Our laboratories dry DNA and protein samples in open 1.5 ml tubes, and today they lose some when the liquid bumps out.
We need a benchtop vacuum concentrator centrifuge, which spins the tubes under vacuum with gentle heat; we plan for 300 a year.

1. Take at least 48 standard 1.5 ml tubes at once, with their attached caps standing open, and press the liquid with at least 350 x g at the tip of every tube.
2. Leave room in the vessel for later rotors up to 270 mm across.
3. Warm the vessel to any setting up to at least 50 °C.
4. Work at full vacuum with water and ethanol vapour. It joins our cold trap and pump by a vacuum hose of 10 mm bore at the rear; nothing in the line may be narrower than 6 mm.
5. Run from 220 V through an IEC 60320 C14 inlet, and switch our pump (250 W, IEC 60320 E plug). Together they draw at most 700 W.
6. Let staff see all tubes during a run, and set and read the run at the front with gloves on.
7. The rotor must not start with the lid open, nor the lid open while the rotor turns. If the mains fails, air must return to the vessel, and staff must be able to get the samples out without power.
8. The lid opens at least 60 degrees, stays there by itself, and never needs more than 50 N by hand.
9. The rotor comes out without tools and can be autoclaved at 121 °C. Half a litre spilt in the vessel must not run into the drive.
10. Fit a space 520 mm wide, 700 mm deep with the lid open or shut (hose connection included) and 380 mm high with it shut. Two people must be able to lift it: 50 kg at most.
11. Meet IEC 61010-2-020 for laboratory centrifuges.

The designer's answer:

I start with the tubes, because they set the rotor, and the rotor sets the vessel. A 1.5 ml tube hangs by its rim in an 11.0 mm hole, and its open cap reaches 25.5 mm from the tube's axis. At about 14.8 mm between holes, one ring of 48 tubes tilted at 45 degrees needs a circle of 283 mm over the tips. Two rings do better: 36 holes at 85 mm radius and 26 at 61 mm give 62 places in a rotor 224 mm across, and the inner caps lie on the cone between the rings. The inner tips run at 88 mm radius. At 2,000 rpm (209 rad/s) that is 209² x 0.088 / 9.81 = 390 x g; the outer tips get 500 x g.

The later 270 mm rotor sets the bore. I make it 300 mm, because the port's thread reaches in to a radius of 142 mm, and that leaves 7 mm beside such a rotor.

## Turning a rotor inside a vacuum

A shaft through the floor needs a rubbing seal that lives in solvent vapour, and its wear becomes a leak. I turn the rotor with magnets instead. Twenty on the motor's shaft face twenty on the spindle, with a 2 mm stainless closure plate between them and 0.8 mm of air on either side. The motor gives 60 W at 3,000 rpm, or 60 / 314 = 0.19 N m. I estimate that the coupling slips at 0.8 N m and pulls with 39 N, both still to be measured.

The plate carries 1 bar over a well of 90 mm. In the middle it bows by 0.05 mm if its edge is rigidly held and 0.19 mm if it is free to tilt; over the magnets, 34 mm out, it is at most 0.07 mm, so most of the gap stays. A 1 mm plate would bow up to eight times as far, as much as 0.55 mm over the magnets, and could take two thirds of the gap.

The motor hangs straight below. A motor at the side with a belt would save height, but the stack of feet, motor, vessel and lid comes to 340 mm, and I have 380. The spindle runs in two 15 x 32 x 9 mm bearings in a plate screwed over the well. An O-ring under that plate keeps liquid out, and the well breathes through the hub's side, 13 mm above the vessel's floor. Half a litre stands about 8 mm deep.

The rotor drops over a cross pin. Ramps lead the pin into one of three slots at any angle, and a hand knob clamps the rotor down.

## A window that carries 7.7 kN

Staff must see the tubes, so the vessel's lid is a window. Acrylic crazes in ethanol vapour; I use borosilicate glass. Over the seal's mean radius of 156 mm, air presses with 0.101 x π x 156² = 7,700 N. The stress in the middle is 1.2 x 0.101 x (156 / 25)² = 4.7 MPa at 25 mm thickness. I allow 6 MPa for glass in long use, and 20 mm would give 7.4.

If that glass were clamped in the lid, the load would pull on hinges and lock as the seal gives way. I let it float: it has 1.5 mm of play upward and 2.5 mm downward between soft gaskets. Its weight closes the seal's lip, and vacuum then sinks it about 1.5 mm without touching the lid. Open caps stay 6 mm below it. A 4 mm polycarbonate pane above keeps splinters in.

The glass alone weighs 5.2 kg, and I estimate 13 kg for the lid. At 70 degrees two 100 N gas springs act 53.5 mm from the hinge and give 10.7 N m, against about 7.7 N m from the weight, so the lid stays up.

## Shut without power

A holding magnet would free the lid when the mains fails, with the rotor still running. I use a sprung bolt that power withdraws. Its nose reaches 4.5 mm over the ledge of a striker under the lid; a solenoid draws it back 6 mm and clears the ledge by 1.5 mm. One switch feels the striker and another the bolt, in series, and only both together let the motor have current. A sensor reads the spindle itself, so a slipping coupling can't report a false standstill.

The vacuum valve is normally closed and the vent normally open, so a power failure shuts off the pump and lets air in. Behind a plug in the right panel a cord draws the bolt by hand.

Motor and solenoid never run together. At 2,000 rpm and full torque the motor gives 0.19 x 209 = 40 W, and I allow it 60 W from the supply. With valves, screen and pressure sensor that makes 60 + 12 + 4 + 1 = 77 W, so a 100 W supply is enough.

## Vessel, cabinet and screen

The vessel is sand cast in A356 aluminium and then turned. Floor, well, mounting flange and 10 mm wall come in one piece, and the metal spreads heat from a 50 mm high, 300 W band round the outside. A welded stainless pot would conduct heat far worse and need several vacuum-tight welds. The casting asks for draft, machining stock and blind screw holes in its floor; the inside gets a fluorocarbon coat.

A screen on top, beside the vessel, would need 362 mm for the flange plus at least 104 mm for the screen's board, with walls and surround added to that, and staff would have to read it from above. I put the 7 inch touchscreen on a sloping front instead.

At 300 a year the cabinet and lid are laser-cut and bent steel, 1.5 and 2 mm, with clinch nuts where the sheet is too thin for a thread. The screen's surround, with its curved skin and eight bosses, is injection moulded in ABS. Rotor, spindle, coupling and pipe fittings are turned. Seal and gaskets are moulded silicone. Motor, valves, sensors, solenoid, gas springs, supply, inlet and pump socket are bought.

The order of assembly follows the leak test. Feet, electrics and gas springs go into the chassis, then the front with its screen. The vessel is built on the bench with heater, spindle, closure plate, motor and valves, and tested there. It is screwed under the deck together with the lock, and the deck is lowered in. Hinges, hose barb, rotor and lid follow, then the solenoid with its bolt from the right, and the side panels last.

## Against the brief

1. Tubes: met, with 62 places and 390 x g at the worst tip.
2. Later rotors: met, with 7 mm beside one of 270 mm.
3. Heat to 50 °C: to be tested. A one-shot fuse opens the heater at 98 °C.
4. Vacuum line: met for bore, 7 mm throughout; tightness to be tested on each vessel. Seals, coat, magnet glue and bearing grease in water and ethanol vapour: to be tested before release.
5. Power: met. Heater 300, supply 100 and pump 250 make 650 W, and the supply's losses fit in the rest.
6. View: met, a 260 mm opening over caps that reach 206 mm across. Use of the screen with gloves: to be tested.
7. Interlock and venting: to be tested with the control software. The cord misses this need: it can also draw the bolt while the rotor coasts, though the plug has to be prised out first. Before I release the design for building, the cord must give way to a hand release that works without power but can't free the lid until the rotor has stopped. The model still has the cord and lacks this release.
8. Lid: 70 degrees, met. I estimate 40 N to latch it, to be tested. Below about 55 degrees it sinks again if let go.
9. Rotor out without tools: met, though the knob's plain rim needs a trial with wet gloves. Repeated autoclaving: to be tested. Spill: met for liquid on the floor, 8 mm deep against 13; poured straight over the spindle with the rotor out, to be tested.
10. Size: met, with 456 mm over the screw heads, about 618 mm deep with the lid open and 340 mm high. The hose barb ends 593 mm behind the front, which leaves 107 mm for the hose and its bend. Mass: I estimate 43 kg and set a ceiling of 46; to be weighed.
11. IEC 61010-2-020: to be tested, above all for a bursting rotor.

Three weak spots remain. Vapour, unlike liquid, does reach the drive's well, so three screws open it for cleaning. The magnets' 39 N comes close to the 45 N that the motor's bearings take; if I measure more than that, the magnet carriers must stand further apart, for which the torque has reserve. The solenoid has 44 N for a bolt that I expect to need 30 N when dry. Both forces must be measured before release, with the bolt wet and the solenoid hot, and a stronger solenoid fitted if this one falls short.

design.py (build123d, millimetres) builds the pieces and their assembly, and ends with product, the parts list, where each made piece names the folder of its shop programs. Its other words: bodies: what moves as one, the first standing still; joins: how the copies of a body hold; joints: a tree, each at 0 in the pose drawn; after: joints that move first; holds_by: the pair that keeps a setting, or hand, or load; stops: copies that meet at the end of a range; loops: pins that close a linkage; couples: gears, screws, belts and cables; followers: pushed along until they touch; springs: their two ends; cables: drawn only; order: each copy with the way it comes from, and how far; show: about six seconds of the product at work; comes_out: pulls right out; yearly: how many are made in a year; spec: the ratings, loads, sizes and flows of such a product; harnesses: wires and cables with their ends, holds and runs, cut to length. Part 1 of 3:

FILE: design.py
"""Benchtop vacuum concentrator: a heated vacuum chamber under a windowed lid, with a rotor driven by magnets through its floor."""
from math import cos, dist, radians, sin, tan

from build123d import *


UP, DOWN, RIGHT, LEFT, BACK, FORE = (0, 0, 1), (0, 0, -1), (1, 0, 0), (-1, 0, 0), (0, 1, 0), (0, -1, 0)
BASE = (Align.CENTER, Align.CENTER, Align.MIN)
CUT = Mode.SUBTRACT

# Cabinet. Sheet is bent on an inside radius of one thickness.
WIDTH, HEIGHT = 455, 340
THIN, THICK = 1.5, 2
LID_W, LID_L, LID_H, CORNER = 451, 480, 54, 6
FLOOR, DECK = 30, 283  # underside of the floor, top of the deck
FRONT, REAR, SIDE = -243, LID_L / 2, LID_W / 2 - THIN
FLOOR_LIP, DECK_LIP, DECK_LIP_FROM = 26, 31, -185
LOW_ROW, HIGH_ROW, PANEL_SCREWS = FLOOR + 16, DECK - 20, (-170, 0, 170)
FOOT_D, FOOT_AT = 40, 195
VENT, VENT_PITCH = (50, 4), 10
CLEAR = {3: 3.4, 4: 4.5, 5: 5.5}  # screw holes
CLINCH = {4: (5.4, 7.9, 2), 6: (8.7, 11, 4), 8: (10.5, 12.7, 5.5)}  # clinch nuts: shank, body, height
WASHER_T, RING_T = 0.5, 1  # toothed washers, and the earth wires' ring terminals

# Fascia and bezel. The bezel's y runs up the fascia's slope, from the corner that the brow rounds off.
FASCIA_TOP, BROW_Y, BROW_R, LEAN = 329, -287, 20, 10
CHIN_Z, CHIN_R, TUCK = 91, 165, 35
RETURN_Z, TOE_Y, DRIVER_Z = 250, -215, 276.5  # the flanges that hold it
BEZEL_W, BEZEL_H, BEZEL_BOW, BEZEL_CORNER = 240, 169, 290, 38
PROUD, WALL, BEZEL_BACK, BEZEL_BROW, BEZEL_EDGE, DRAFT = 8, 3, 42, 24, 4, 1.5
OVERLAY_W, OVERLAY_H, OVERLAY_Y, OVERLAY_BOW, OVERLAY_CORNER = 194, 122, -81, 1000, 23
OVERLAY_T, RECESS = 0.5, 0.8
PICTURE, SCREEN_Y = (155, 87), -78
LCD, SCREEN_BOARD, SCREEN_HOLES, SCREEN_BACK = (165, 100), (188, 104), (178, 94), -4
BEZEL_BOSSES = [(x, y) for x in (-108, 108) for y in (-44, -115)]

# Lid and window
OPENING, TRIM_T, BAND = 260, 2, 8
GUARD_D, GUARD_T = 290, 4  # a tough pane shuts the opening, against splinters and dirt
GLASS_D, GLASS_T, GASKET_T, GASKET_LAP = 346, 25, 2, 6  # full vacuum bends it to 4.7 MPa
FLOAT_UP, FLOAT_DOWN, FLOAT_SIDE = 1.5, 2.5, 1  # the glass lies on the seal by its own weight, and sinks 1.5 under vacuum without loading the lid
LINER_LIP, LINER_PLAY, FRAME_D, FRAME_STUD_R = 30, 0.3, 388, 187
FRAME_TOP = HEIGHT - THIN - TRIM_T - GUARD_T
GLASS_Z = FRAME_TOP - BAND - THIN - GASKET_T - FLOAT_UP - GLASS_T
LINER = GLASS_Z - FLOAT_DOWN - GASKET_T - THICK
LEAF_W, LEAF_L, KNUCKLE, CURL, HINGE_PIN, HINGE_X, LEAF_PITCH = 64, 30, 3.15, 285, 6, 120, 40
HINGE_Y, HINGE_Z, LID_OPEN = REAR + THICK + KNUCKLE, DECK + 1.5, 70
LID_ROW = 2 * HINGE_Z - HIGH_ROW
LUG_T, LUG_W, LUG_H, LUG_EDGE, LUG_FOOT, EYE_W = 3, 40, 20, 12, 28, 10
STRUT_X, STRUT_FOOT, STRUT_HEAD = 170, (190, FLOOR + THICK + LUG_H), (136, LINER - LUG_H)
STRUT_SLOT, SLOT_Y = (34, 106), (STRUT_HEAD[0] + STRUT_FOOT[0]) / 2
KERB, KERB_R, KERB_X, KERB_W, KERB_H = (52, 108), 5, 160, 5, 4  # round each slot and its lug, against spills

# Chamber, measured up from the face of its well
WELL, RIM = 140, GLASS_Z - 2.5
BORE_R, WALL_R, RIM_R, FLANGE_R, FLANGE_T, FLANGE_SCREW_R = 150, 160, 163, 181, 12, 174
WELL_R, BOSS_R, BOSS_H, PAN_T = 45, 68, 12, 13
SEAL_R, SEAL_W, SEAL_DEEP, SEAL_BODY, RIB_PRESS, LIP_R, LIP_PRESS = 153, 6, 5, 4.6, 0.7, 162.5, 0.5
RING_D, DECK_RING_D, CORD, RING_DEEP, RING_W = 95, 330, 3, 2.3, 4  # O-rings at both ends of the well, and under the deck
PLATE_SCREW_R, CUP_SCREW_R, PORT_Z = 57, 59, 236
HEATER_Z, HEATER_H, HEATER_T, STRAP_W, STRAP_EDGE = 167, 50, 2, 12, 2
PROBE_AT, FUSE_AT, BOND_AT, ANCHORS_AT = (125, -45), (125, 45), (80, 105), ((100, 0), (45, 120), (100, -85))  # M4 holes under the floor
ANCHOR_ARM = 10  # from a tie anchor's screw to its bridge
PICKUP_TURN, PICKUP_Z, PICKUP_TAP = -60, 6.5, (16.5, 19.5)  # a blind hole for the sensor that reads the spindle through the well's wall
PAN = WELL + BOSS_H + PAN_T
G14, G18 = (13.16, 1.337), (9.73, 0.907)  # ISO 228 G1/4 and G1/8: diameter, pitch
PORT_HOLE, SPOT_D, SPOT_IN, SPOT_OUT = 13.5, 22.5, BORE_R + 0.5, WALL_R - 1  # the port is spot-faced on both sides

# Magnetic drive
AIR_GAP, CLOSURE_T = 0.8, 2
CARRIER_D, CARRIER_T, CARRIER_L, CARRIER_BOSS, SHAFT_D, FLAT, GRUB_Z = 84, 6, 18.5, 19, 8, 3.5, 14
MAGNET_D, MAGNET_T, MAGNET_PROUD, MAGNET_R, POLES = 6, 3, 1.5, 37, 20  # slips at 0.8 N m, pulls with 39 N
MARKER_D = 4  # two more magnets in the rim of the spindle's carrier, for the speed sensor
BEARING_BORE, BEARING_D, BEARING_W, INNER_RING_D, BEARING_TOP, HUB_D, HUB_L = 15, 32, 9, 20.4, 31, 48, 36
OUTER_SEAT, INNER_SEAT = BEARING_D + 0.02, BEARING_BORE + 0.005  # H7 and k5: the outer rings slide
WAVE_H = 1
CIRCLIP_Z, CIRCLIP_GROOVE = BEARING_TOP + WAVE_H, (33.7, 1.3)  # for DIN 472 32
PLATE_D, PLATE_T, BREATHER_D, BREATHER_R, BREATHER_Z = 130, 6, 3, 20, 19
CUP_FLOOR, MOTOR_STAND, KEY_HOLE = 6, 4, 5
MOTOR_W, MOTOR_L, MOTOR_PILOT, MOTOR_HOLES = 57, 70, 38.1, 47.14  # NEMA 23 face
CARRIER_GAP = AIR_GAP + MAGNET_PROUD
CUP_H = MOTOR_STAND + CARRIER_L + CARRIER_GAP
MOTOR_Z = WELL - CLOSURE_T - CUP_H
HUB_Z = WELL + CARRIER_GAP + CARRIER_L
SEAT, SEAT_D, STUB_L, JOURNAL_D, PIN_D, PIN_L, PIN_Z = 202, 44, 18, 15.95, 5, 26, 9

# Rotor for 62 tubes of 1.5 ml, whose holes are 11.0
ROTOR_R, ROTOR_RIM, ROTOR_BORE, ROTOR_HUB_D, DISH, WEB, CONE_T, CONE_FROM, CONE_TO = 112, 4, 16, 60, 32, 8, 10, 52, 94
TUBE_HOLE, TUBE_TILT, ROWS = 11, 45, ((85, 36), (61, 26))  # radius at the mouth, count; the inner row's open caps lie on the cone between the rows
SLOTS, SLOT_W, SLOT_L, SLOT_DEEP, RAMP = 3, 5.2, 32, 12, 4
GRIP_D, GRIP_H, GRIP_FLANGE, GRIP_FLANGE_T, GRIP_BORE, GRIP_SEAT, GRIP_DEEP = 30, 25, 40, 5, 16.5, 24, 8
KNOB_D, KNOB_NECK, KNOB_H, KNOB_GRIP, KNOB_SHANK, KNOB_THREAD, KNOB_PITCH = 36, 24, 15, 12, (15.5, 22), 8, 1.25
KNOB_BITE = PIN_Z + PIN_D / 2 - 0.5  # the thread doesn't reach the spindle while the rotor stands on its pin

# Lid lock, measured from the striker's axis and the bolt's
LOCK_Y, BOLT_Z, BOLT_D, THROW, NOSE_X, COLLAR_X, CAM_X, BOLT_TAIL = -208, DECK - 22, 8, 6, 4.5, 33, 39.5, 43
CAM_D, TAIL_D, TAIL_L, LINK_X, LINK_PIN, LINK_HOLE = 20, 7, 11, 49, 3, 3.4  # the tail floats in the plunger's fork
BUSH_D, BUSH_L = 10, 20
STRIKER_D, STRIKER_NECK, STRIKER_HEAD, STRIKER_RAMP, STRIKER_TIP, STRIKER_L, STRIKER_BORE = 18, 8, 25, 20, 5, 41, 24
BLOCK_FROM, BLOCK_TO, BLOCK_W, BLOCK_H, POCKET_DEEP, STEP_X, DRAIN_D = -24, 71, 40, 60, 42, 20, 4
SPRING_BORE, SPRING_D, SPRING_WIRE, SPRING_L, SPRING_FREE = 22.5, 20, 1.2, 18, 35
SWITCH_NOSE, BUTTON_TRAVEL, OVERTRAVEL = 8, 2, 3  # both switches close 1.5 in
BLOCK_SCREWS = ((-16, 14), (28, -14))
SOLENOID_D, SOLENOID_L, PLUNGER_D, PLUNGER_END = 38, 64, 16, BLOCK_TO + 30
ROD_D, ROD_L, ROD_THREAD, HOOK_R, HOOK_L, PLUG_D = 3, 40, 10, 4.5, 3, 16
BLOCK_TOP = DECK - THICK - BOLT_Z
BUTTON_TOP = SWITCH_NOSE + OVERTRAVEL
BLOCK_FOOT, BLOCK_STEP = BLOCK_TOP - BLOCK_H, -CAM_D / 2 - BUTTON_TOP  # the seats of lid switch and bolt switch
LEDGE = BOLT_Z - BOLT_D / 2
ROD_X = BLOCK_TO + SOLENOID_L + 4

# Vacuum line, with a bonded seal at each joint
LINE_BORE, NIPPLE, BULKHEAD, MANIFOLD_D, MANIFOLD_AF, MANIFOLD_L, TEE, VALVE_L, BONDED_T = 7, 12, 19, 34, 28, 36, 13, 30, 2
BARB_BODY, BARB_AF, BARB_NECK, BARB_ROOT, BARB_CREST, BARB_PITCH, BARBS = 20, 17, 20, 10, 11.5, 6, 3  # for 10 mm hose
MANIFOLD_Y = SPOT_OUT + BONDED_T
VALVE_Y = MANIFOLD_Y + MANIFOLD_L + BONDED_T
BARB_Y, TEE_X = VALVE_Y + VALVE_L + BONDED_T, MANIFOLD_AF / 2 + BONDED_T
GROMMET_HOLE, CABLE_HOLE = 25, (60, 130)

# Electrics
BOARD, BOARD_T, BOARD_AT, BOARD_HOLES, STANDOFF = (110, 150), 1.6, (145, -5), (100, 140), 10
SUPPLY, SUPPLY_AT, SUPPLY_SCREWS = (129, 97, 30), (-20, 140), (-30, 20)
INLET, INLET_AT, SOCKET, SOCKET_AT, EARTH_AT = (28, 48), (120, 95), (32, 25), (65, 95), ((130, 165), (85, 165), (65, 70))  # IEC 60320 C14 and F


def at(x, y, z, way=UP):
    """A place whose z points along way."""
    return Plane((x, y, z), x_dir=BACK if way[0] else RIGHT, z_dir=way).location


def ring(r, count, z, way=UP, start=0):
    return [Rot(0, 0, start + 360 * i / count) * at(r, 0, z, way) for i in range(count)]


def behind(places, stack):
    """Where the nuts of these screws stand, behind a stack of sheet."""
    return [p * Pos(0, 0, -stack) * Rot(180, 0, 0) for p in places]


def grid(size):
    return [(x * size[0] / 2, y * size[1] / 2) for x in (-1, 1) for y in (-1, 1)]


# Where the fasteners stand
FACE = Plane((0, BROW_Y, FASCIA_TOP), x_dir=RIGHT, z_dir=(0, -cos(radians(LEAN)), sin(radians(LEAN)))).location
LOCK = Pos(0, LOCK_Y, BOLT_Z)
LID_CORNERS = [Pos(x, y, HEIGHT) * Rot(0, 0, turn) for (x, y), turn in zip(grid((LID_W, LID_L)), (180, 90, -90, 0))]
LEAF_X = [s * HINGE_X + d * LEAF_PITCH / 2 for s in (-1, 1) for d in (-1, 1)]
LOW_SCREWS, HIGH_SCREWS = ([at(s * LID_W / 2, y, z, (s, 0, 0)) for s in (-1, 1) for y in PANEL_SCREWS] for z in (LOW_ROW, HIGH_ROW))
DECK_HINGE_SCREWS, LID_HINGE_SCREWS = ([at(x, REAR + THICK, z, BACK) for x in LEAF_X] for z in (HIGH_ROW, LID_ROW))
LID_SCREWS = [at(s * LID_W / 2, y, LID_ROW, (s, 0, 0)) for s in (-1, 1) for y in PANEL_SCREWS[::2]]
BROW_SCREWS = [at(x, FRONT + 2 * THICK, HIGH_ROW, BACK) for x in PANEL_SCREWS[::2]]
TOE_SCREWS = [at(x, TOE_Y - 10, FLOOR - THIN, DOWN) for x in (-120, 120)]
WASHERED = LOW_SCREWS + HIGH_SCREWS + TOE_SCREWS + LID_SCREWS
LID_BOND = (DECK_HINGE_SCREWS[2], LID_HINGE_SCREWS[2])  # these two also hold the lid's earth lead
CHASSIS_NUTS = behind(LOW_SCREWS + TOE_SCREWS, THIN + THICK)
DECK_NUTS = behind(HIGH_SCREWS, THIN + THICK) + behind(DECK_HINGE_SCREWS, 3 * THICK)
LINER_NUTS = behind(LID_SCREWS, THIN + LINER_PLAY + THICK) + behind(LID_HINGE_SCREWS, THIN + 2 * THICK)
FASCIA_NUTS = behind(BROW_SCREWS, 2 * THICK + THIN)
FEET = [at(x, y, FLOOR, DOWN) for x, y in grid((2 * FOOT_AT, 2 * FOOT_AT))]
FOOT_NUTS = behind(FEET, THICK)
STRIKER_NUT = at(0, LOCK_Y, LINER + THICK)
FRAME_STUDS = ring(FRAME_STUD_R, 6, LINER)
FRAME_NUTS = ring(FRAME_STUD_R, 6, LINER + THICK + THIN)
FLANGE_SCREWS = ring(FLANGE_SCREW_R, 6, DECK)
ANCHORS = [at(x, y, WELL + BOSS_H, DOWN) for x, y in ANCHORS_AT]
PICKUP = Rot(0, 0, PICKUP_TURN) * at(BOSS_R, 0, PICKUP_Z, RIGHT)
MARKERS = ring(CARRIER_D / 2, 2, CARRIER_T / 2, RIGHT, 180 / POLES)
PLATE_SCREWS = ring(PLATE_SCREW_R, 3, PAN + PLATE_T)
CUP_SCREWS = ring(CUP_SCREW_R, 6, MOTOR_Z, DOWN, 30)
MOTOR_SCREWS = [at(x, y, MOTOR_Z - 5, DOWN) for x, y in grid((MOTOR_HOLES, MOTOR_HOLES))]
LOCK_SCREWS = [at(x, LOCK_Y + y, DECK) for x, y in BLOCK_SCREWS]
STANDOFFS = [at(BOARD_AT[0] + x, BOARD_AT[1] + y, FLOOR) for x, y in grid(BOARD_HOLES)]
BOARD_SCREWS = [Pos(0, 0, STANDOFF + BOARD_T) * p for p in STANDOFFS]
EARTH_STUDS = [at(x, y, FLOOR) for x, y in EARTH_AT]
EARTH_SEATS = [*[Pos(0, 0, THICK) * p for p in EARTH_STUDS], at(*BOND_AT, WELL + BOSS_H, DOWN)]
SUPPLY_FIXINGS = [at(SUPPLY_AT[0] + x, SUPPLY_AT[1], FLOOR, DOWN) for x in SUPPLY_SCREWS]
INSERTS = [FACE * at(x, y, 0, DOWN) for x, y in BEZEL_BOSSES]
BEZEL_SCREWS = [p * Pos(0, 0, THIN) for p in INSERTS]
SCREEN_SCREWS = [FACE * at(x, SCREEN_Y + y, SCREEN_BACK - BOARD_T, DOWN) for x, y in grid(SCREEN_HOLES)]
GROMMETS = [at(0, REAR, PORT_Z, BACK), at(CABLE_HOLE[0], FRONT + THICK, CABLE_HOLE[1], BACK)]
STRUT_PINS = [at(s * (STRUT_X - EYE_W / 2), *end, (s, 0, 0)) for end in (STRUT_FOOT, STRUT_HEAD) for s in (-1, 1)]
STRUT_NUTS = behind(STRUT_PINS, LUG_T)
HINGE_PINS = [at(s * HINGE_X, HINGE_Y, HINGE_Z, (s, 0, 0)) for s in (-1, 1)]
CARRIERS = [at(0, 0, WELL + CARRIER_GAP), at(0, 0, WELL - CLOSURE_T - CARRIER_GAP, DOWN)]
TUBE_PLACES = [[Rot(0, 0, 360 * i / count) * Pos(r, 0, DISH + (r - CONE_FROM) * tan(radians(TUBE_TILT))) * Rot(0, -TUBE_TILT, 0)
                for i in range(count)] for r, count in ROWS]
TUBES = [Pos(0, 0, SEAT) * p * Pos(0, 0, sag) for row, sag in zip(TUBE_PLACES, (0.16, 0.24)) for p in row[::len(row) // 2]]  # their rims bridge the hollow cone
TIE_MOUNTS = [*[at(x, REAR - THICK, z, FORE) for x, z in ((0, 140), (55, 185), (-55, 185))],
              *[at(x, FRONT + THICK, z, BACK) for x, z in ((150, 90), (105, 150), (CABLE_HOLE[0], 90))],
              *[at(x, y, FLOOR + THICK) for x, y in ((150, -140), (85, -170), (75, 100), (110, 120), (145, 125))]]


def strut_head(angle):
    """The gas spring's upper pin, y and z, with the lid raised so far."""
    y, z, a = STRUT_HEAD[0] - HINGE_Y, STRUT_HEAD[1] - HINGE_Z, radians(angle)
    return HINGE_Y + y * cos(a) + z * sin(a), HINGE_Z - y * sin(a) + z * cos(a)


STRUT_L = dist(STRUT_FOOT, STRUT_HEAD)
STROKE = dist(STRUT_FOOT, strut_head(LID_OPEN)) - STRUT_L
STRUT_WAY = Vector(0, *STRUT_HEAD) - Vector(0, *STRUT_FOOT)
STRUTS = [Plane((s * STRUT_X, *STRUT_FOOT), x_dir=RIGHT, z_dir=STRUT_WAY).location for s in (-1, 1)]


def section(corners, plane=Plane.XZ):
    """A closed sketch; a third number rounds that corner."""
    with BuildSketch(plane) as sketch:
        Polygon(*[c[:2] for c in corners], align=None)
        for c in corners:
            if len(c) == 3:
                fillet(sketch.vertices().sort_by_distance((c[0], c[1], 0))[0], c[2])
    return sketch.sketch


def folded(corners, thickness, plane):
    """The section of a bent sheet, whose metal lies left of a line through the corners."""
    with BuildSketch(plane) as sketch:
        with BuildLine():
            FilletPolyline(*[c[:2] for c in corners], radius=[c[2] for c in corners[1:-1]])
            offset(amount=thickness, side=Side.LEFT)
        make_face()
    return sketch.sketch


def tray(half, front, rear, t, sides, ends, sides_from=None):
    """A sheet with four flanges, bent up if their heights are positive and down if not; its corners are relieved."""
    r, way = 2 * t, 1 if sides > 0 else -1
    with BuildPart() as part:
        lengthwise = [(front, ends), (front, 0, r), (rear, 0, r), (rear, ends)][::way]
        extrude(folded(lengthwise, t, Plane.YZ), half - r, both=True)
        start = sides_from or front + r
        across = [(-half, sides), (-half, 0, r), (half, 0, r), (half, sides)][::way]
        extrude(folded(across, t, Plane.XZ.offset(-start)), rear - r - start, dir=BACK)
    return part.part


def holes(places, d, base=0, depth=7):
    """Holes at the places of fasteners, in a piece whose origin stands at the height base."""
    with Locations(*[Pos(0, 0, -base) * p for p in places]):
        Cylinder(d / 2, 2 * depth, mode=CUT)


def rod(d, z0, z1, mode=Mode.ADD):
    with Locations((0, 0, z0)):
        Cylinder(d / 2, z1 - z0, align=BASE, mode=mode)


def slab(size, z0, z1, mode=Mode.ADD, centre=(0, 0)):
    with Locations((*centre, z0)):
        Box(*size, z1 - z0, align=BASE, mode=mode)


def hexagon(across, z0, z1, mode=Mode.ADD):
    with BuildSketch(Plane.XY.offset(z0)) as sketch:
        RegularPolygon(across / 2, 6, major_radius=False)
    extrude(sketch.sketch, z1 - z0, mode=mode)


def turned(profile):
    with BuildPart() as part:
        revolve(section(profile), Axis.Z)
    return part.part


def tube(outer, inner, z0, z1):
    with BuildPart() as part:
        rod(outer, z0, z1)
        rod(inner, z0, z1, CUT)
    return part.part


# ---- Cabinet
def make_chassis():
    with BuildPart() as part:
        add(tray(SIDE, FRONT, REAR, THICK, FLOOR_LIP, DECK - FLOOR))
        for y in (FRONT + THICK / 2, REAR - THICK / 2):  # the walls reach out to the side panels
            slab((2 * SIDE, THICK), FLOOR_LIP + 1, DECK - FLOOR, centre=(0, y))
        holes(CHASSIS_NUTS, CLINCH[4][0], FLOOR)
        holes(FOOT_NUTS, CLINCH[6][0], FLOOR)
        holes(DECK_HINGE_SCREWS + BROW_SCREWS, CLEAR[4], FLOOR)
        holes(SUPPLY_FIXINGS, CLEAR[3], FLOOR)
        holes(STANDOFFS, 4.2, FLOOR)
        holes(EARTH_STUDS, 4, FLOOR)
        holes(GROMMETS, GROMMET_HOLE, FLOOR)
        with BuildSketch():  # air comes in under the chamber
            with Locations((-140, -40)), GridLocations(0, VENT_PITCH, 1, 16):
                SlotOverall(*VENT)
        extrude(amount=THICK, mode=CUT)
        with BuildSketch(Plane.XZ.offset(-REAR)):
            with Locations((-130, 170)), GridLocations(60, VENT_PITCH, 2, 8):  # and leaves at the rear
                SlotOverall(*VENT)
            for size, (x, z) in ((INLET, INLET_AT), (SOCKET, SOCKET_AT)):
                with Locations((x, z - FLOOR)):
                    Rectangle(size[0] + 0.2, size[1] + 0.2)
        extrude(amount=THICK, mode=CUT)
    return part.part


def make_deck():
    with BuildPart() as part:
        add(tray(SIDE, FRONT + THICK, REAR - THICK, THICK, -DECK_LIP, -DECK_LIP, DECK_LIP_FROM))
        holes(DECK_NUTS, CLINCH[4][0], DECK)
        holes(BROW_SCREWS + LOCK_SCREWS, CLEAR[4], DECK)
        holes(FLANGE_SCREWS, CLEAR[5], DECK)
        with BuildSketch():
            Circle(RIM_R + 0.5)
            with Locations((0, LOCK_Y)):
                Circle(STRIKER_BORE / 2)
            with Locations(*[(s * (STRUT_X - 2.5), SLOT_Y) for s in (-1, 1)]):
                RectangleRounded(*STRUT_SLOT, 5)
        extrude(amount=-THICK, mode=CUT)
    return part.part


def make_slot_kerb():
    with BuildPart() as part:
        with BuildSketch():
            RectangleRounded(KERB[0] + 2 * KERB_W, KERB[1] + 2 * KERB_W, KERB_R + KERB_W)
            RectangleRounded(*KERB, KERB_R, mode=CUT)
        extrude(amount=KERB_H)
    return part.part


def make_side_panel(release=False):
    with BuildPart() as part:
        with BuildSketch(Plane.YZ):
            with Locations(((FRONT + REAR) / 2, (DECK - FLOOR) / 2)):
                RectangleRounded(REAR - FRONT, DECK - FLOOR, 2)
            with Locations(*[(y, z - FLOOR) for y in PANEL_SCREWS for z in (LOW_ROW, HIGH_ROW)]):
                Circle(CLEAR[4] / 2, mode=CUT)
            if release:
                with Locations((LOCK_Y, BOLT_Z - FLOOR)):
                    Circle(PLUG_D / 2, mode=CUT)
        extrude(amount=THIN)
    return part.part


CHIN_Y = BROW_Y - (FASCIA_TOP - CHIN_Z) * tan(radians(LEAN))
FASCIA_LINE = [(FRONT, RETURN_Z - FLOOR), (FRONT, FASCIA_TOP - FLOOR, 2 * THIN), (BROW_Y, FASCIA_TOP - FLOOR, BROW_R), (CHIN_Y, CHIN_Z - FLOOR, CHIN_R),
               (CHIN_Y + (CHIN_Z - FLOOR + THIN) * tan(radians(TUCK)), -THIN, 2 * THIN), (TOE_Y, -THIN)]


def make_fascia():
    with BuildPart() as part:
        extrude(folded(FASCIA_LINE, THIN, Plane.YZ), WIDTH / 2, both=True)
        holes(FASCIA_NUTS, CLINCH[4][0], FLOOR)
        holes(TOE_SCREWS, CLEAR[4], FLOOR)
        holes(BEZEL_SCREWS, CLEAR[3], FLOOR)
        holes([at(x, FRONT, DRIVER_Z, BACK) for x, y in BEZEL_BOSSES[::2]], 10, FLOOR)  # for the driver to reach the upper screws
        with BuildSketch(Plane(Pos(0, 0, -FLOOR) * FACE)):
            with Locations((0, SCREEN_Y)):
                RectangleRounded(SCREEN_BOARD[0] + 4, SCREEN_BOARD[1] + 4, 3)
        extrude(amount=-THIN, mode=CUT)
    return part.part


def make_cheek():
    with BuildPart() as part:
        extrude(section([*FASCIA_LINE[1:-1], (FRONT, -THIN)], Plane.YZ), THIN / 2, both=True)
        extrude(folded(FASCIA_LINE, THIN, Plane.YZ), THIN, both=True, mode=CUT)
    return part.part


def wrap(front, top, radius):
    """All that lies behind a skin which stands so far off the fascia's front and top."""
    y = lambda z: (top - z * sin(radians(LEAN))) / cos(radians(LEAN))
    with BuildPart() as part:
        extrude(section([(-250, front), (y(front), front, radius), (y(-90), -90), (-250, -90)], Plane.YZ), 180, both=True)
    return part.part


def bezel_body(inset):
    """The bezel as a solid, or with an inset the room inside it."""
    with BuildPart() as part:
        with BuildSketch(Plane.XY.offset(-BEZEL_BACK - inset)) as outline:
            with Locations((0, BEZEL_BOW - BEZEL_H - 1)):
                Circle(BEZEL_BOW - inset)
            with Locations((0, 20)):
                Rectangle(BEZEL_W - 2 * inset, 2 * BEZEL_H, align=(Align.CENTER, Align.MAX), mode=Mode.INTERSECT)
            fillet(outline.vertices().filter_by_position(Axis.Y, -BEZEL_H, -100), BEZEL_CORNER - inset)
        extrude(amount=BEZEL_BACK + 2 * PROUD, taper=DRAFT)
        add(wrap(PROUD - inset, WALL - inset, BEZEL_BROW - inset), mode=Mode.INTERSECT)
        rim = [e for e in part.edges() if e.center().Z > PROUD - inset - 0.01 or e.center().Y > -20]
        fillet([e for e in rim if e.bounding_box().size.X < 1.5 * BEZEL_CORNER or e.center().Y < -100], BEZEL_EDGE - inset)
    return part.part


def overlay_outline(gap=0):
    with BuildSketch() as sketch:
        Rectangle(OVERLAY_W + 2 * gap, 2 * OVERLAY_H)
        for s in (-1, 1):
            with Locations((0, s * (OVERLAY_BOW - OVERLAY_H / 2))):
                Circle(OVERLAY_BOW + gap, mode=Mode.INTERSECT)
        fillet(sketch.vertices(), OVERLAY_CORNER + gap)
    return sketch.sketch


def make_bezel():
    with BuildPart() as part:
        add(bezel_body(0))
        add(bezel_body(WALL), mode=CUT)
        add(wrap(0, 0, BROW_R), mode=CUT)
        screen = [(x, SCREEN_Y + y) for x, y in grid(SCREEN_HOLES)]
        for places, foot, d, bore in ((BEZEL_BOSSES, 0, 8, 4), (screen, SCREEN_BACK, 6.5, 2.3)):
            with Locations(*[(x, y, foot) for x, y in places]):
                Cone(d / 2, d / 2 + 0.2, PROUD - WALL - foot, align=BASE)
                Cone(bore / 2, bore / 2 - 0.05, PROUD - WALL - foot, align=BASE, mode=CUT)
        roots = part.edges().filter_by(GeomType.CIRCLE).filter_by_position(Axis.Z, PROUD - WALL - 0.01, PROUD - WALL + 0.01)
        fillet([e for e in roots if e.is_closed and e.radius > 3], WALL / 4)
        extrude(Pos(0, OVERLAY_Y, PROUD) * overlay_outline(0.4), RECESS, dir=DOWN, mode=CUT)
        slab((LCD[0] + 1, LCD[1] + 1), PROUD - WALL, PROUD, CUT, (0, SCREEN_Y))
    return part.part


def make_overlay():
    with BuildPart() as part:
        extrude(overlay_outline(), OVERLAY_T, dir=UP)
        slab(PICTURE, 0, OVERLAY_T, CUT, (0, SCREEN_Y - OVERLAY_Y))
    return part.part


# ---- Lid
def make_lid_cover():
    with BuildPart() as part:
        add(tray(LID_W / 2, -REAR, REAR, THIN, -LID_H, -LID_H))
        for corner in grid((LID_W, LID_L)):
            slab((2 * CORNER, 2 * CORNER), -LID_H, 0, CUT, corner)
        rod(OPENING, -THIN, 0, CUT)
        holes(LID_SCREWS + LID_HINGE_SCREWS, CLEAR[4], HEIGHT)
    return part.part


def make_lid_corner():
    """Closes a corner of the cover, with the radius of its bends."""
    with BuildPart() as part:
        Box(CORNER, CORNER, LID_H, align=Align.MAX)
        fillet(part.edges().sort_by(lambda e: e.distance_to((0, 0, 0)))[:3], 2 * THIN)
    return part.part


def make_lid_liner():
    with BuildPart() as part:
        add(tray(SIDE - LINER_PLAY, THIN + 2 * LINER_PLAY - REAR, REAR - THIN, THICK, LINER_LIP, LINER_LIP))
        for corner in grid((LID_W, LID_L)):
            slab((2 * CORNER + 3, 2 * CORNER + 3), 0, LINER_LIP, CUT, corner)
        rod(GLASS_D - 2 * GASKET_LAP, 0, THICK, CUT)
        holes(LINER_NUTS, CLINCH[4][0], LINER)
        holes([STRIKER_NUT], CLINCH[STRIKER_NECK][0], LINER)
        holes(FRAME_STUDS, 4, LINER)
    return part.part


# The frame's inner face, with z running down from its top: band, shelf over the glass, wall round it, flange
FRAME_SHELF, FRAME_WALL, FRAME_H = BAND + THIN, GLASS_D / 2 + FLOAT_SIDE + GASKET_T + 0.3, FRAME_TOP - LINER - THICK
FRAME_LINE = [(OPENING / 2, THIN), (OPENING / 2 + 4, THIN, 2 * THIN), (OPENING / 2 + 4, FRAME_SHELF, 3 * THIN), (FRAME_WALL, FRAME_SHELF, 2 * THIN),
              (FRAME_WALL, FRAME_H, 3 * THIN), (FRAME_D / 2, FRAME_H)]


def make_window_frame():
    with BuildPart() as part:
        revolve(folded(FRAME_LINE[::-1], THIN, Plane.XZ), Axis.Z)
        holes(ring(FRAME_STUD_R, len(FRAME_STUDS), FRAME_H), CLEAR[4])
    return part.part


def make_window():
    with BuildPart() as part:
        rod(GLASS_D, 0, GLASS_T)
    return part.part


def make_window_gasket():
    """Two of them line the glass's pocket and keep it off the metal; they cushion, and seal nothing."""
    lap, r, h = GLASS_D / 2 - GASKET_LAP, GLASS_D / 2 + FLOAT_SIDE, (FLOAT_DOWN + GLASS_T + FLOAT_UP) / 2
    return turned([(lap, 0), (lap, -GASKET_T), (r + GASKET_T, -GASKET_T, 2 * THIN), (r + GASKET_T, h), (r, h), (r, 0)])


def make_window_trim():
    return tube(GUARD_D, OPENING, 0, TRIM_T)


def make_window_guard():
    with BuildPart() as part:
        rod(GUARD_D, 0, GUARD_T)
    return part.part


def make_hinge_leaf():
    """Hangs down from the pin's axis; two of them, one turned over, interleave."""
    r, w = KNUCKLE + THICK, LEAF_W / 4
    with BuildPart() as part:
        slab((LEAF_W, THICK), -LEAF_L, -r - 0.5, centre=(0, THICK / 2 - r))
        for x in (-1.5 * w, 0.5 * w):
            slab((w - 0.4, THICK), -LEAF_L, 0, centre=(x, THICK / 2 - r))
            with BuildSketch():
                with Locations((x, THICK / 2 - r)):
                    Rectangle(w - 0.4, THICK)
            revolve(axis=-Axis.X, revolution_arc=CURL)
        holes([at(s * LEAF_PITCH / 2, -r, HIGH_ROW, BACK) for s in (-1, 1)], CLEAR[4], HINGE_Z)
    return part.part


CLIP_Z, CLIP_GROOVE = LEAF_W / 2, (4, 0.75)  # for E-clips DIN 6799 4
PIN_END = CLIP_Z + 3


def make_hinge_pin():
    with BuildPart() as part:
        rod(HINGE_PIN, 0, PIN_END)
        chamfer(part.edges().sort_by(Axis.Z)[-1], 0.5)
        add(tube(HINGE_PIN + 1, CLIP_GROOVE[0], CLIP_Z, CLIP_Z + CLIP_GROOVE[1]), mode=CUT)
        mirror(about=Plane.XY)
    return part.part


def make_strut_lug():
    with BuildPart() as part:
        extrude(folded([(-LUG_FOOT, 0), (0, 0, 2 * LUG_T), (0, LUG_H + LUG_EDGE)], LUG_T, Plane.XZ), LUG_W / 2, both=True)
        fillet(part.edges().filter_by(Axis.X).group_by(Axis.Z)[-1], 8)
        holes([at(0, 0, LUG_H, RIGHT)], 6.2)
    return part.part


# ---- Chamber and drive
TOP, LEDGE_Z = RIM - WELL, DECK - THICK - WELL
CHAMBER_OUTSIDE = [(BOSS_R, 0), (BOSS_R, BOSS_H, 5), (WALL_R, BOSS_H, 14), (WALL_R, LEDGE_Z - FLANGE_T, 3), (FLANGE_R, LEDGE_Z - FLANGE_T),
                   (FLANGE_R, LEDGE_Z), (RIM_R, LEDGE_Z), (RIM_R, TOP)]
CHAMBER_INSIDE = [(BORE_R, TOP), (BORE_R, PAN - WELL, 8), (WELL_R, PAN - WELL), (WELL_R, 0)]
O_RINGS = [(RING_D, 0), (RING_D, PAN - WELL - RING_DEEP), (DECK_RING_D, LEDGE_Z - RING_DEEP)]
GROOVES = [(SEAL_R, SEAL_R + SEAL_W, TOP - SEAL_DEEP, TOP),
           *[(d / 2, d / 2 + RING_W, z, z + RING_DEEP) for d, z in O_RINGS]]
CHAMBER_TAPS = [(ring(FLANGE_SCREW_R, len(FLANGE_SCREWS), LEDGE_Z), 5, FLANGE_T, None),  # places, thread, its depth, the drill's depth if blind
                (ring(PLATE_SCREW_R, len(PLATE_SCREWS), PAN - WELL), 5, 12, 15),
                (ring(CUP_SCREW_R, len(CUP_SCREWS), 0, DOWN, 30), 5, 15, 18),
                ([at(*p, BOSS_H, DOWN) for p in (PROBE_AT, FUSE_AT, BOND_AT, *ANCHORS_AT)], 4, 6, 7.2),
                ([PICKUP], 6, *PICKUP_TAP)]
PITCH = {3: 0.5, 4: 0.7, 5: 0.8, 6: 1, 8: 1.25}


def tapped(places, d, depth, drilled=None):
    """Tapped holes that go down from their places."""
    with Locations(*places):
        rod(d, -depth, 0, CUT)
        if drilled:
            rod(d - PITCH[d], -drilled, 0, CUT)


def make_chamber():
    with BuildPart() as part:
        revolve(section(CHAMBER_OUTSIDE + CHAMBER_INSIDE), Axis.Z)
        for r0, r1, z0, z1 in GROOVES:
            add(tube(2 * r1, 2 * r0, z0, z1), mode=CUT)
        for taps in CHAMBER_TAPS:
            tapped(*taps)
        holes([PICKUP], 6, depth=2)
        with Locations(at(0, 0, PORT_Z - WELL, BACK)):
            rod(PORT_HOLE, SPOT_IN, SPOT_OUT, CUT)
            rod(SPOT_D, BORE_R - 2, SPOT_IN, CUT)
            rod(SPOT_D, SPOT_OUT, WALL_R + 1, CUT)
    return part.part


SEAL_TOP = SEAL_DEEP + GLASS_Z - RIM  # the glass, above the groove's floor
LIP_TIP, LIP_ROOT, RIB_Z = (LIP_R, SEAL_TOP + LIP_PRESS - 0.6), SEAL_DEEP + 0.6, SEAL_DEEP / 2


def make_lid_seal():
    """Two ribs hold it in the groove. The glass's weight bends the lip flat; the body bears the vacuum."""
    middle = SEAL_R + SEAL_W / 2
    inner, outer = middle - SEAL_BODY / 2, middle + SEAL_BODY / 2
    rib = lambda s: [(middle + s * w / 2, RIB_Z + s * z) for w, z in ((SEAL_BODY, -0.7), (SEAL_W + 2 * RIB_PRESS, -0.2), (SEAL_W + 2 * RIB_PRESS, 0.2), (SEAL_BODY, 0.7))]
    return turned([(inner, 0), (outer, 0), *rib(1), (outer, LIP_ROOT), LIP_TIP, (LIP_R - 0.2, SEAL_TOP + LIP_PRESS), (outer, LIP_ROOT + 1.1),
                   (outer - 0.6, SEAL_TOP), (inner, SEAL_TOP, 1), *rib(-1)])


def make_closure_plate():
    with BuildPart() as part:
        rod(2 * BOSS_R, 0, CLOSURE_T)
        holes(CUP_SCREWS, CLEAR[5], MOTOR_Z)
    return part.part


SPIGOT, HUB_LIP = PAN - HUB_Z, 2
PLATE_OUTSIDE = [(WELL_R - 0.55, -HUB_LIP), (WELL_R - 0.05, 0.5 - HUB_LIP), (WELL_R - 0.05, SPIGOT), (PLATE_D / 2, SPIGOT), (PLATE_D / 2, SPIGOT + PLATE_T),
                 (HUB_D / 2, SPIGOT + PLATE_T), (HUB_D / 2, HUB_L - 1), (HUB_D / 2 - 1, HUB_L)]
HUB_BORE, SPACER_L = BEARING_D - 4, BEARING_TOP - 2 * BEARING_W
PLATE_INSIDE = [(OUTER_SEAT / 2 + 0.5, HUB_L), (OUTER_SEAT / 2, HUB_L - 0.5), (OUTER_SEAT / 2, 0), (HUB_BORE / 2, 0), (HUB_BORE / 2, -HUB_LIP)]


def make_bearing_plate():
    with BuildPart() as part:
        revolve(section(PLATE_OUTSIDE + PLATE_INSIDE), Axis.Z)
        rod(CIRCLIP_GROOVE[0], CIRCLIP_Z, CIRCLIP_Z + CIRCLIP_GROOVE[1], CUT)
        holes(PLATE_SCREWS, CLEAR[5], HUB_Z)
        # The well and the room between the bearings breathe through the hub's side, above a spill of 0.8 litres
        holes([at(0, 0, BREATHER_Z, RIGHT)], BREATHER_D, depth=HUB_D)
        with PolarLocations(BREATHER_R, 2):
            rod(BREATHER_D - 0.5, -HUB_LIP, BREATHER_Z, CUT)
    return part.part


SPACER = (CARRIER_BOSS, BEARING_BORE + 0.1)


def make_bearing_spacer():
    """Between the inner rings: it passes the force that presses the spindle in to an anvil under the lower one."""
    return tube(*SPACER, 0, SPACER_L)


COLLAR, STUB_TOP = SEAT - HUB_Z, SEAT - HUB_Z + DISH - 0.5
SPINDLE_LOWER = [(SHAFT_D / 2 - 0.5, -STUB_L), (SHAFT_D / 2 - 0.02, 0.5 - STUB_L), (SHAFT_D / 2 - 0.02, 0.5), (INNER_SEAT / 2 - 0.5, 0.5), (INNER_SEAT / 2, 1.5),
                 (INNER_SEAT / 2, BEARING_TOP), (CARRIER_BOSS / 2, BEARING_TOP), (CARRIER_BOSS / 2, HUB_L + 1.5), (SEAT_D / 2, HUB_L + 1.5)]
SPINDLE_UPPER = [(SEAT_D / 2, COLLAR), (JOURNAL_D / 2, COLLAR), (JOURNAL_D / 2, STUB_TOP - 6), (JOURNAL_D / 2 - 2, STUB_TOP)]
FLAT_TO, KNOB_TAP = -1.5, (13.5, 16)


def make_spindle():
    with BuildPart() as part:
        revolve(section([(0, -STUB_L), *SPINDLE_LOWER, *SPINDLE_UPPER, (0, STUB_TOP)]), Axis.Z)
        slab((2, SHAFT_D), -STUB_L, FLAT_TO, CUT, (FLAT + 1, 0))
        holes([at(0, 0, COLLAR + PIN_Z, RIGHT)], PIN_D, depth=JOURNAL_D)
        tapped([Pos(0, 0, STUB_TOP)], KNOB_THREAD, *KNOB_TAP)
    return part.part


CARRIER_OUTSIDE = [(CARRIER_D / 2, 0), (CARRIER_D / 2, CARRIER_T), (CARRIER_BOSS / 2, CARRIER_T), (CARRIER_BOSS / 2, CARRIER_L)]
POCKET_D, MARKER_POCKET = MAGNET_D + 0.1, MARKER_D + 0.1


def make_magnet_carrier():
    with BuildPart() as part:
        revolve(section([(SHAFT_D / 2, 0), *CARRIER_OUTSIDE, (SHAFT_D / 2, CARRIER_L)]), Axis.Z)
        with PolarLocations(MAGNET_R, POLES):
            rod(POCKET_D, 0, MAGNET_T - MAGNET_PROUD, CUT)
        holes(MARKERS, MARKER_POCKET, depth=MAGNET_T - MAGNET_PROUD)
        tapped([at(CARRIER_BOSS / 2, 0, GRUB_Z, RIGHT)], 4, CARRIER_BOSS / 2)
    return part.part


CUP_INSIDE = [(WELL_R, CUP_H), (WELL_R, CUP_FLOOR), (MOTOR_PILOT / 2 + 0.05, CUP_FLOOR), (MOTOR_PILOT / 2 + 0.05, 0)]
KEY_Z = MOTOR_STAND + CARRIER_L - GRUB_Z


def make_motor_cup():
    with BuildPart() as part:
        revolve(section([(BOSS_R, 0), (BOSS_R, CUP_H), *CUP_INSIDE]), Axis.Z)
        holes(CUP_SCREWS, CLEAR[5], MOTOR_Z, CUP_H)
        holes(MOTOR_SCREWS, 4, MOTOR_Z, CUP_H)
        holes([at(BOSS_R, 0, KEY_Z, RIGHT)], KEY_HOLE, depth=BOSS_R - WELL_R + 1)  # for the set screw's key
    return part.part


ROTOR_H = DISH + (CONE_TO - CONE_FROM) * tan(radians(TUBE_TILT))
ROTOR_KNEE = DISH - WEB
UNDER_CONE = [(CONE_FROM + (z - DISH + CONE_T / cos(radians(TUBE_TILT))) / tan(radians(TUBE_TILT)), z) for z in (ROTOR_KNEE, ROTOR_H - ROTOR_RIM)]
ROTOR_OUTSIDE = [(ROTOR_HUB_D / 2 - 1, 0), (ROTOR_HUB_D / 2, 1), (ROTOR_HUB_D / 2, ROTOR_KNEE, 4), *UNDER_CONE,
                 (ROTOR_R, ROTOR_H - ROTOR_RIM), (ROTOR_R, ROTOR_H - 1), (ROTOR_R - 1, ROTOR_H)]
ROTOR_INSIDE = [(CONE_TO, ROTOR_H), (CONE_FROM, DISH), (GRIP_SEAT / 2 + 0.5, DISH), (GRIP_SEAT / 2, DISH - 0.5), (GRIP_SEAT / 2, DISH - GRIP_DEEP), (ROTOR_BORE / 2, DISH - GRIP_DEEP)]
LEAD_IN = 0.5


def make_rotor():
    with BuildPart() as part:
        revolve(section([(ROTOR_BORE / 2, 0), *ROTOR_OUTSIDE, *ROTOR_INSIDE]), Axis.Z)
        for i in range(SLOTS):  # their ramps meet in ridges, so that the pin finds a slot at any angle, and they open the bore into a funnel
            with BuildSketch():
                SlotOverall(SLOT_L, SLOT_W, rotation=180 * i / SLOTS)
            extrude(amount=SLOT_DEEP, mode=CUT)
            with BuildSketch():
                SlotOverall(SLOT_L + 2 * RAMP, SLOT_W + 2 * RAMP, rotation=180 * i / SLOTS)
            extrude(amount=RAMP + 1, taper=45, mode=CUT)
        with Locations(*TUBE_PLACES[0], *TUBE_PLACES[1]):
            r = TUBE_HOLE / 2
            add(turned([(0, -CONE_T - 1), (r, -CONE_T - 1), (r, -LEAD_IN), (r + LEAD_IN + 1, 1), (0, 1)]), mode=CUT)
    return part.part


GRIP_LINE = [(GRIP_SEAT / 2 - 0.5, 0.5 - GRIP_DEEP), (GRIP_SEAT / 2 + 0.03, 1.5 - GRIP_DEEP), (GRIP_SEAT / 2 + 0.03, 0), (GRIP_D / 2, 0), (GRIP_D / 2, GRIP_H - GRIP_FLANGE_T, 3),
             (GRIP_FLANGE / 2 - 1, GRIP_H - GRIP_FLANGE_T), (GRIP_FLANGE / 2, GRIP_H - GRIP_FLANGE_T + 1), (GRIP_FLANGE / 2, GRIP_H - 1), (GRIP_FLANGE / 2 - 1, GRIP_H)]


def make_rotor_grip():
    """The rotor is lifted by this, on its axis."""
    return turned([(GRIP_BORE / 2, GRIP_LINE[0][1]), *GRIP_LINE, (GRIP_BORE / 2, GRIP_H)])


KNOB_STUD = COLLAR + DISH + GRIP_H - STUB_TOP + KNOB_BITE
KNOB_LINE = [(KNOB_THREAD / 2 - 1, -KNOB_STUD), (KNOB_THREAD / 2, 1 - KNOB_STUD), (KNOB_THREAD / 2, -KNOB_SHANK[1]), (KNOB_SHANK[0] / 2 - 1, -KNOB_SHANK[1]),
             (KNOB_SHANK[0] / 2, 1 - KNOB_SHANK[1]), (KNOB_SHANK[0] / 2, 0), (KNOB_NECK / 2, 0), (KNOB_NECK / 2, KNOB_H - KNOB_GRIP),
             (KNOB_D / 2 - 1, KNOB_H - KNOB_GRIP), (KNOB_D / 2, KNOB_H - KNOB_GRIP + 1), (KNOB_D / 2, KNOB_H - 1), (KNOB_D / 2 - 1, KNOB_H)]
KNOB_RELIEF = (6.2, 2.5)  # diameter, width


def make_rotor_knob():
    with BuildPart() as part:
        revolve(section([(0, -KNOB_STUD), *KNOB_LINE, (0, KNOB_H)]), Axis.Z)
        add(tube(KNOB_THREAD + 1, KNOB_RELIEF[0], -KNOB_SHANK[1] - KNOB_RELIEF[1], -KNOB_SHANK[1]), mode=CUT)
    return part.part


# ---- Lid lock
STRIKER_LINE = [(STRIKER_TIP / 2, -STRIKER_HEAD), (STRIKER_TIP / 2, -1.5 - (STRIKER_D - STRIKER_TIP) / 2 / tan(radians(STRIKER_RAMP))), (STRIKER_D / 2, -1.5),
                (STRIKER_D / 2, 0), (STRIKER_NECK / 2, 0), (STRIKER_NECK / 2, STRIKER_L - 1), (STRIKER_NECK / 2 - 1, STRIKER_L)]

STRIKER_THREAD = 18


def make_striker():
    return turned([(0, -STRIKER_HEAD), *STRIKER_LINE, (0, STRIKER_L)])


SOLENOID_THREAD, SWITCH_THREAD, SWITCH_TAP, BLOCK_TAP = (24, 1.5, 13), (10, 1), 13, (10, 12)
DRAIN, LINK = at(BLOCK_FROM, 0, BLOCK_FOOT + SWITCH_NOSE + DRAIN_D / 2, LEFT), at(0, 0, LINK_X, RIGHT)


def make_lock_block():
    with BuildPart() as part:
        slab((BLOCK_TO - BLOCK_FROM, BLOCK_W), BLOCK_FOOT, BLOCK_TOP, centre=((BLOCK_FROM + BLOCK_TO) / 2, 0))
        slab((BLOCK_TO - STEP_X, BLOCK_W), BLOCK_FOOT, BLOCK_STEP, CUT, ((STEP_X + BLOCK_TO) / 2, 0))
        rod(STRIKER_BORE, BLOCK_TOP - POCKET_DEEP, BLOCK_TOP, CUT)
        rod(SWITCH_THREAD[0] - SWITCH_THREAD[1], BLOCK_FOOT, 0, CUT)  # the lid switch lies 5 down this hole, which the striker's tip enters and a finger doesn't
        tapped([at(0, 0, BLOCK_FOOT, DOWN), at(CAM_X, 0, BLOCK_STEP, DOWN)], SWITCH_THREAD[0], SWITCH_TAP)
        with Locations(DRAIN):
            rod(DRAIN_D, BLOCK_FROM, 0, CUT)
        with Locations(at(0, 0, 0, RIGHT)):
            rod(BUSH_D, 0, COLLAR_X, CUT)
            rod(SPRING_BORE, COLLAR_X, BLOCK_TO, CUT)
            rod(SOLENOID_THREAD[0], BLOCK_TO - SOLENOID_THREAD[2], BLOCK_TO, CUT)
        tapped([Pos(x, y, BLOCK_TOP) for x, y in BLOCK_SCREWS], 4, *BLOCK_TAP)
    return part.part


# The nose is bevelled to the striker's ramp; the collar's cone presses the bolt switch as the bolt goes home
BOLT_LINE = [(BOLT_D / 2 - 2, NOSE_X), (BOLT_D / 2 - 0.03, NOSE_X + 2 * tan(radians(STRIKER_RAMP))), (BOLT_D / 2 - 0.03, COLLAR_X), (CAM_D / 2 - 2.5, COLLAR_X),
             (CAM_D / 2 - 2.5, CAM_X - 4.5), (CAM_D / 2, CAM_X), (CAM_D / 2, BOLT_TAIL), (TAIL_D / 2, BOLT_TAIL), (TAIL_D / 2, BOLT_TAIL + TAIL_L - 0.5), (TAIL_D / 2 - 0.5, BOLT_TAIL + TAIL_L)]


def make_lock_bolt():
    with BuildPart() as part:
        revolve(section([(0, NOSE_X), *BOLT_LINE, (0, BOLT_LINE[-1][1])]), Axis.Z)
        holes([LINK], LINK_HOLE)
    return part.part


def make_bolt_spring():
    return tube(SPRING_D, SPRING_D - 2 * SPRING_WIRE, 0, SPRING_L)


EYE_BENDS = (180, 70)  # the eye shuts too far for the pull cord to slip out


def make_release_rod():
    with BuildPart() as part:
        with BuildLine():
            leg = Line((0, 0), (ROD_L, 0))
            for turn in EYE_BENDS:
                arc = JernArc(leg @ 1, leg % 1, HOOK_R, turn)
                leg = Line(arc @ 1, arc @ 1 + (arc % 1) * HOOK_L)
        with BuildSketch(Plane.YZ):
            Circle(ROD_D / 2)
        sweep()
    return part.part


# ---- Vacuum line
NIPPLE_LINE, NIPPLE_RELIEF = [(G14[0] / 2 - 1, -NIPPLE), (G14[0] / 2, 1 - NIPPLE), (G14[0] / 2, 0)], (11.2, 2.5)
MANIFOLD_LINE = [(G14[0] / 2 - 1, -BULKHEAD), (G14[0] / 2, 1 - BULKHEAD), (G14[0] / 2, 0), (MANIFOLD_D / 2, 0), (MANIFOLD_D / 2, MANIFOLD_L)]
PORT_DEEP, PORT_DRILLED, TEE_DEEP = 13, 16, 8


def make_manifold():
    with BuildPart() as part:
        revolve(section([(LINE_BORE / 2, -BULKHEAD), *MANIFOLD_LINE, (LINE_BORE / 2, MANIFOLD_L)]), Axis.Z)
        add(tube(G14[0] + 1, NIPPLE_RELIEF[0], -NIPPLE_RELIEF[1], 0), mode=CUT)
        slab((MANIFOLD_AF, MANIFOLD_D), -BULKHEAD, MANIFOLD_L, Mode.INTERSECT)
        rod(G14[0], MANIFOLD_L - PORT_DEEP, MANIFOLD_L, CUT)
        rod(11.8, MANIFOLD_L - PORT_DRILLED, MANIFOLD_L, CUT)
        holes([at(0, 0, TEE, RIGHT)], 8.8, depth=MANIFOLD_D)
        tapped([at(s * MANIFOLD_AF / 2, 0, TEE, (s, 0, 0)) for s in (-1, 1)], G18[0], TEE_DEEP)
    return part.part


BARB_L, BARB_FLATS = BARB_NECK + BARBS * BARB_PITCH, 6
BARB_LINE = [(BARB_BODY / 2, BARB_NECK), (BARB_ROOT / 2, BARB_NECK),
             *[p for z in range(BARB_NECK, BARB_L, BARB_PITCH) for p in ((BARB_ROOT / 2, z + 2), (BARB_CREST / 2, z + 2), (BARB_CREST / 2, z + 2.5), (BARB_ROOT / 2, z + BARB_PITCH))]]


def make_hose_barb():
    with BuildPart() as part:
        revolve(section([(LINE_BORE / 2, -NIPPLE), *NIPPLE_LINE, (BARB_BODY / 2, 0), *BARB_LINE, (LINE_BORE / 2, BARB_L)]), Axis.Z)
        add(tube(G14[0] + 1, NIPPLE_RELIEF[0], -NIPPLE_RELIEF[1], 0), mode=CUT)
        for s in (-1, 1):
            slab((4, BARB_BODY), BARB_NECK - BARB_FLATS, BARB_NECK, CUT, (s * (BARB_AF / 2 + 2), 0))
    return part.part


def make_controller_board():
    with BuildPart() as part:
        with BuildSketch():
            Rectangle(*BOARD)
            with Locations(*grid(BOARD_HOLES)):
                Circle(1.6, mode=CUT)
        extrude(amount=BOARD_T)
    return part.part


# ---- Bought parts, to their outside sizes
def make_screw(d, length, head, high, domed=False):
    with BuildPart() as part:
        rod(d, -length, 0)
        rod(head, 0, high)
        if domed:
            fillet(part.edges().sort_by(Axis.Z)[-1], 0.8 * high)
        hexagon(0.65 * d, 0.4 * high, high, CUT)
    return part.part


def make_nut(d, across, high):
    with BuildPart() as part:
        hexagon(across, 0, high)
        rod(d, 0, high, CUT)
    return part.part


def make_clinch_nut(d):
    shank, body, high = CLINCH[d]
    return turned([(d / 2, -0.9), (shank / 2, -0.9), (shank / 2, 0), (body / 2, 0), (body / 2, high), (d / 2, high)])


def make_pin(d, z0, z1):
    with BuildPart() as part:
        rod(d, z0, z1)
    return part.part


def make_e_clip():
    with BuildPart() as part:
        add(tube(9, CLIP_GROOVE[0], 0, 0.7))
        slab((6, 3.3), 0, 0.7, CUT, (3, 0))
    return part.part


def make_circlip():
    with BuildPart() as part:
        add(tube(CIRCLIP_GROOVE[0], BEARING_D - 4.5, 0, 1.2))
        slab((BEARING_D, 10), 0, 1.2, CUT, (BEARING_D / 2, 0))
    return part.part


def make_shoulder_screw():
    with BuildPart() as part:
        rod(6, -11, 0)
        rod(8, 0, EYE_W)
        rod(13, EYE_W, EYE_W + 5.5)
        hexagon(4, EYE_W + 2, EYE_W + 5.5, CUT)
    return part.part


def make_foot():
    return turned([(0, -10), (3, -10), (3, 0), (FOOT_D / 2, 0), (FOOT_D / 2 - 3, FLOOR, 3), (0, FLOOR)])


def make_strut_rod():
    with BuildPart() as part:
        rod(6, 0, 85 + STROKE)
        rod(11.9, 85 + STROKE, 93 + STROKE)
        with Locations(at(0, 0, 0, RIGHT)):
            Cylinder(8, EYE_W - 0.5)
            Cylinder(4.05, EYE_W, mode=CUT)
    return part.part


def make_strut_cylinder():
    with BuildPart() as part:
        rod(15, 75, STRUT_L - 18)
        rod(8, 75, STRUT_L - 5)
        rod(12, 85, STRUT_L - 21, CUT)
        rod(6.1, 75, 85, CUT)
        with Locations(at(0, 0, STRUT_L, RIGHT)):
            Cylinder(8, EYE_W - 0.4)
            Cylinder(4.05, EYE_W, mode=CUT)
    return part.part


def make_motor():
    with BuildPart() as part:
        slab((MOTOR_W, MOTOR_W), -5, 0)
        rod(MOTOR_W - 1, -MOTOR_L, 0)
        rod(MOTOR_PILOT, 0, 1.6)
        rod(SHAFT_D + 0.1, -30, 1.6, CUT)
        holes(MOTOR_SCREWS, 5, MOTOR_Z)
    return part.part
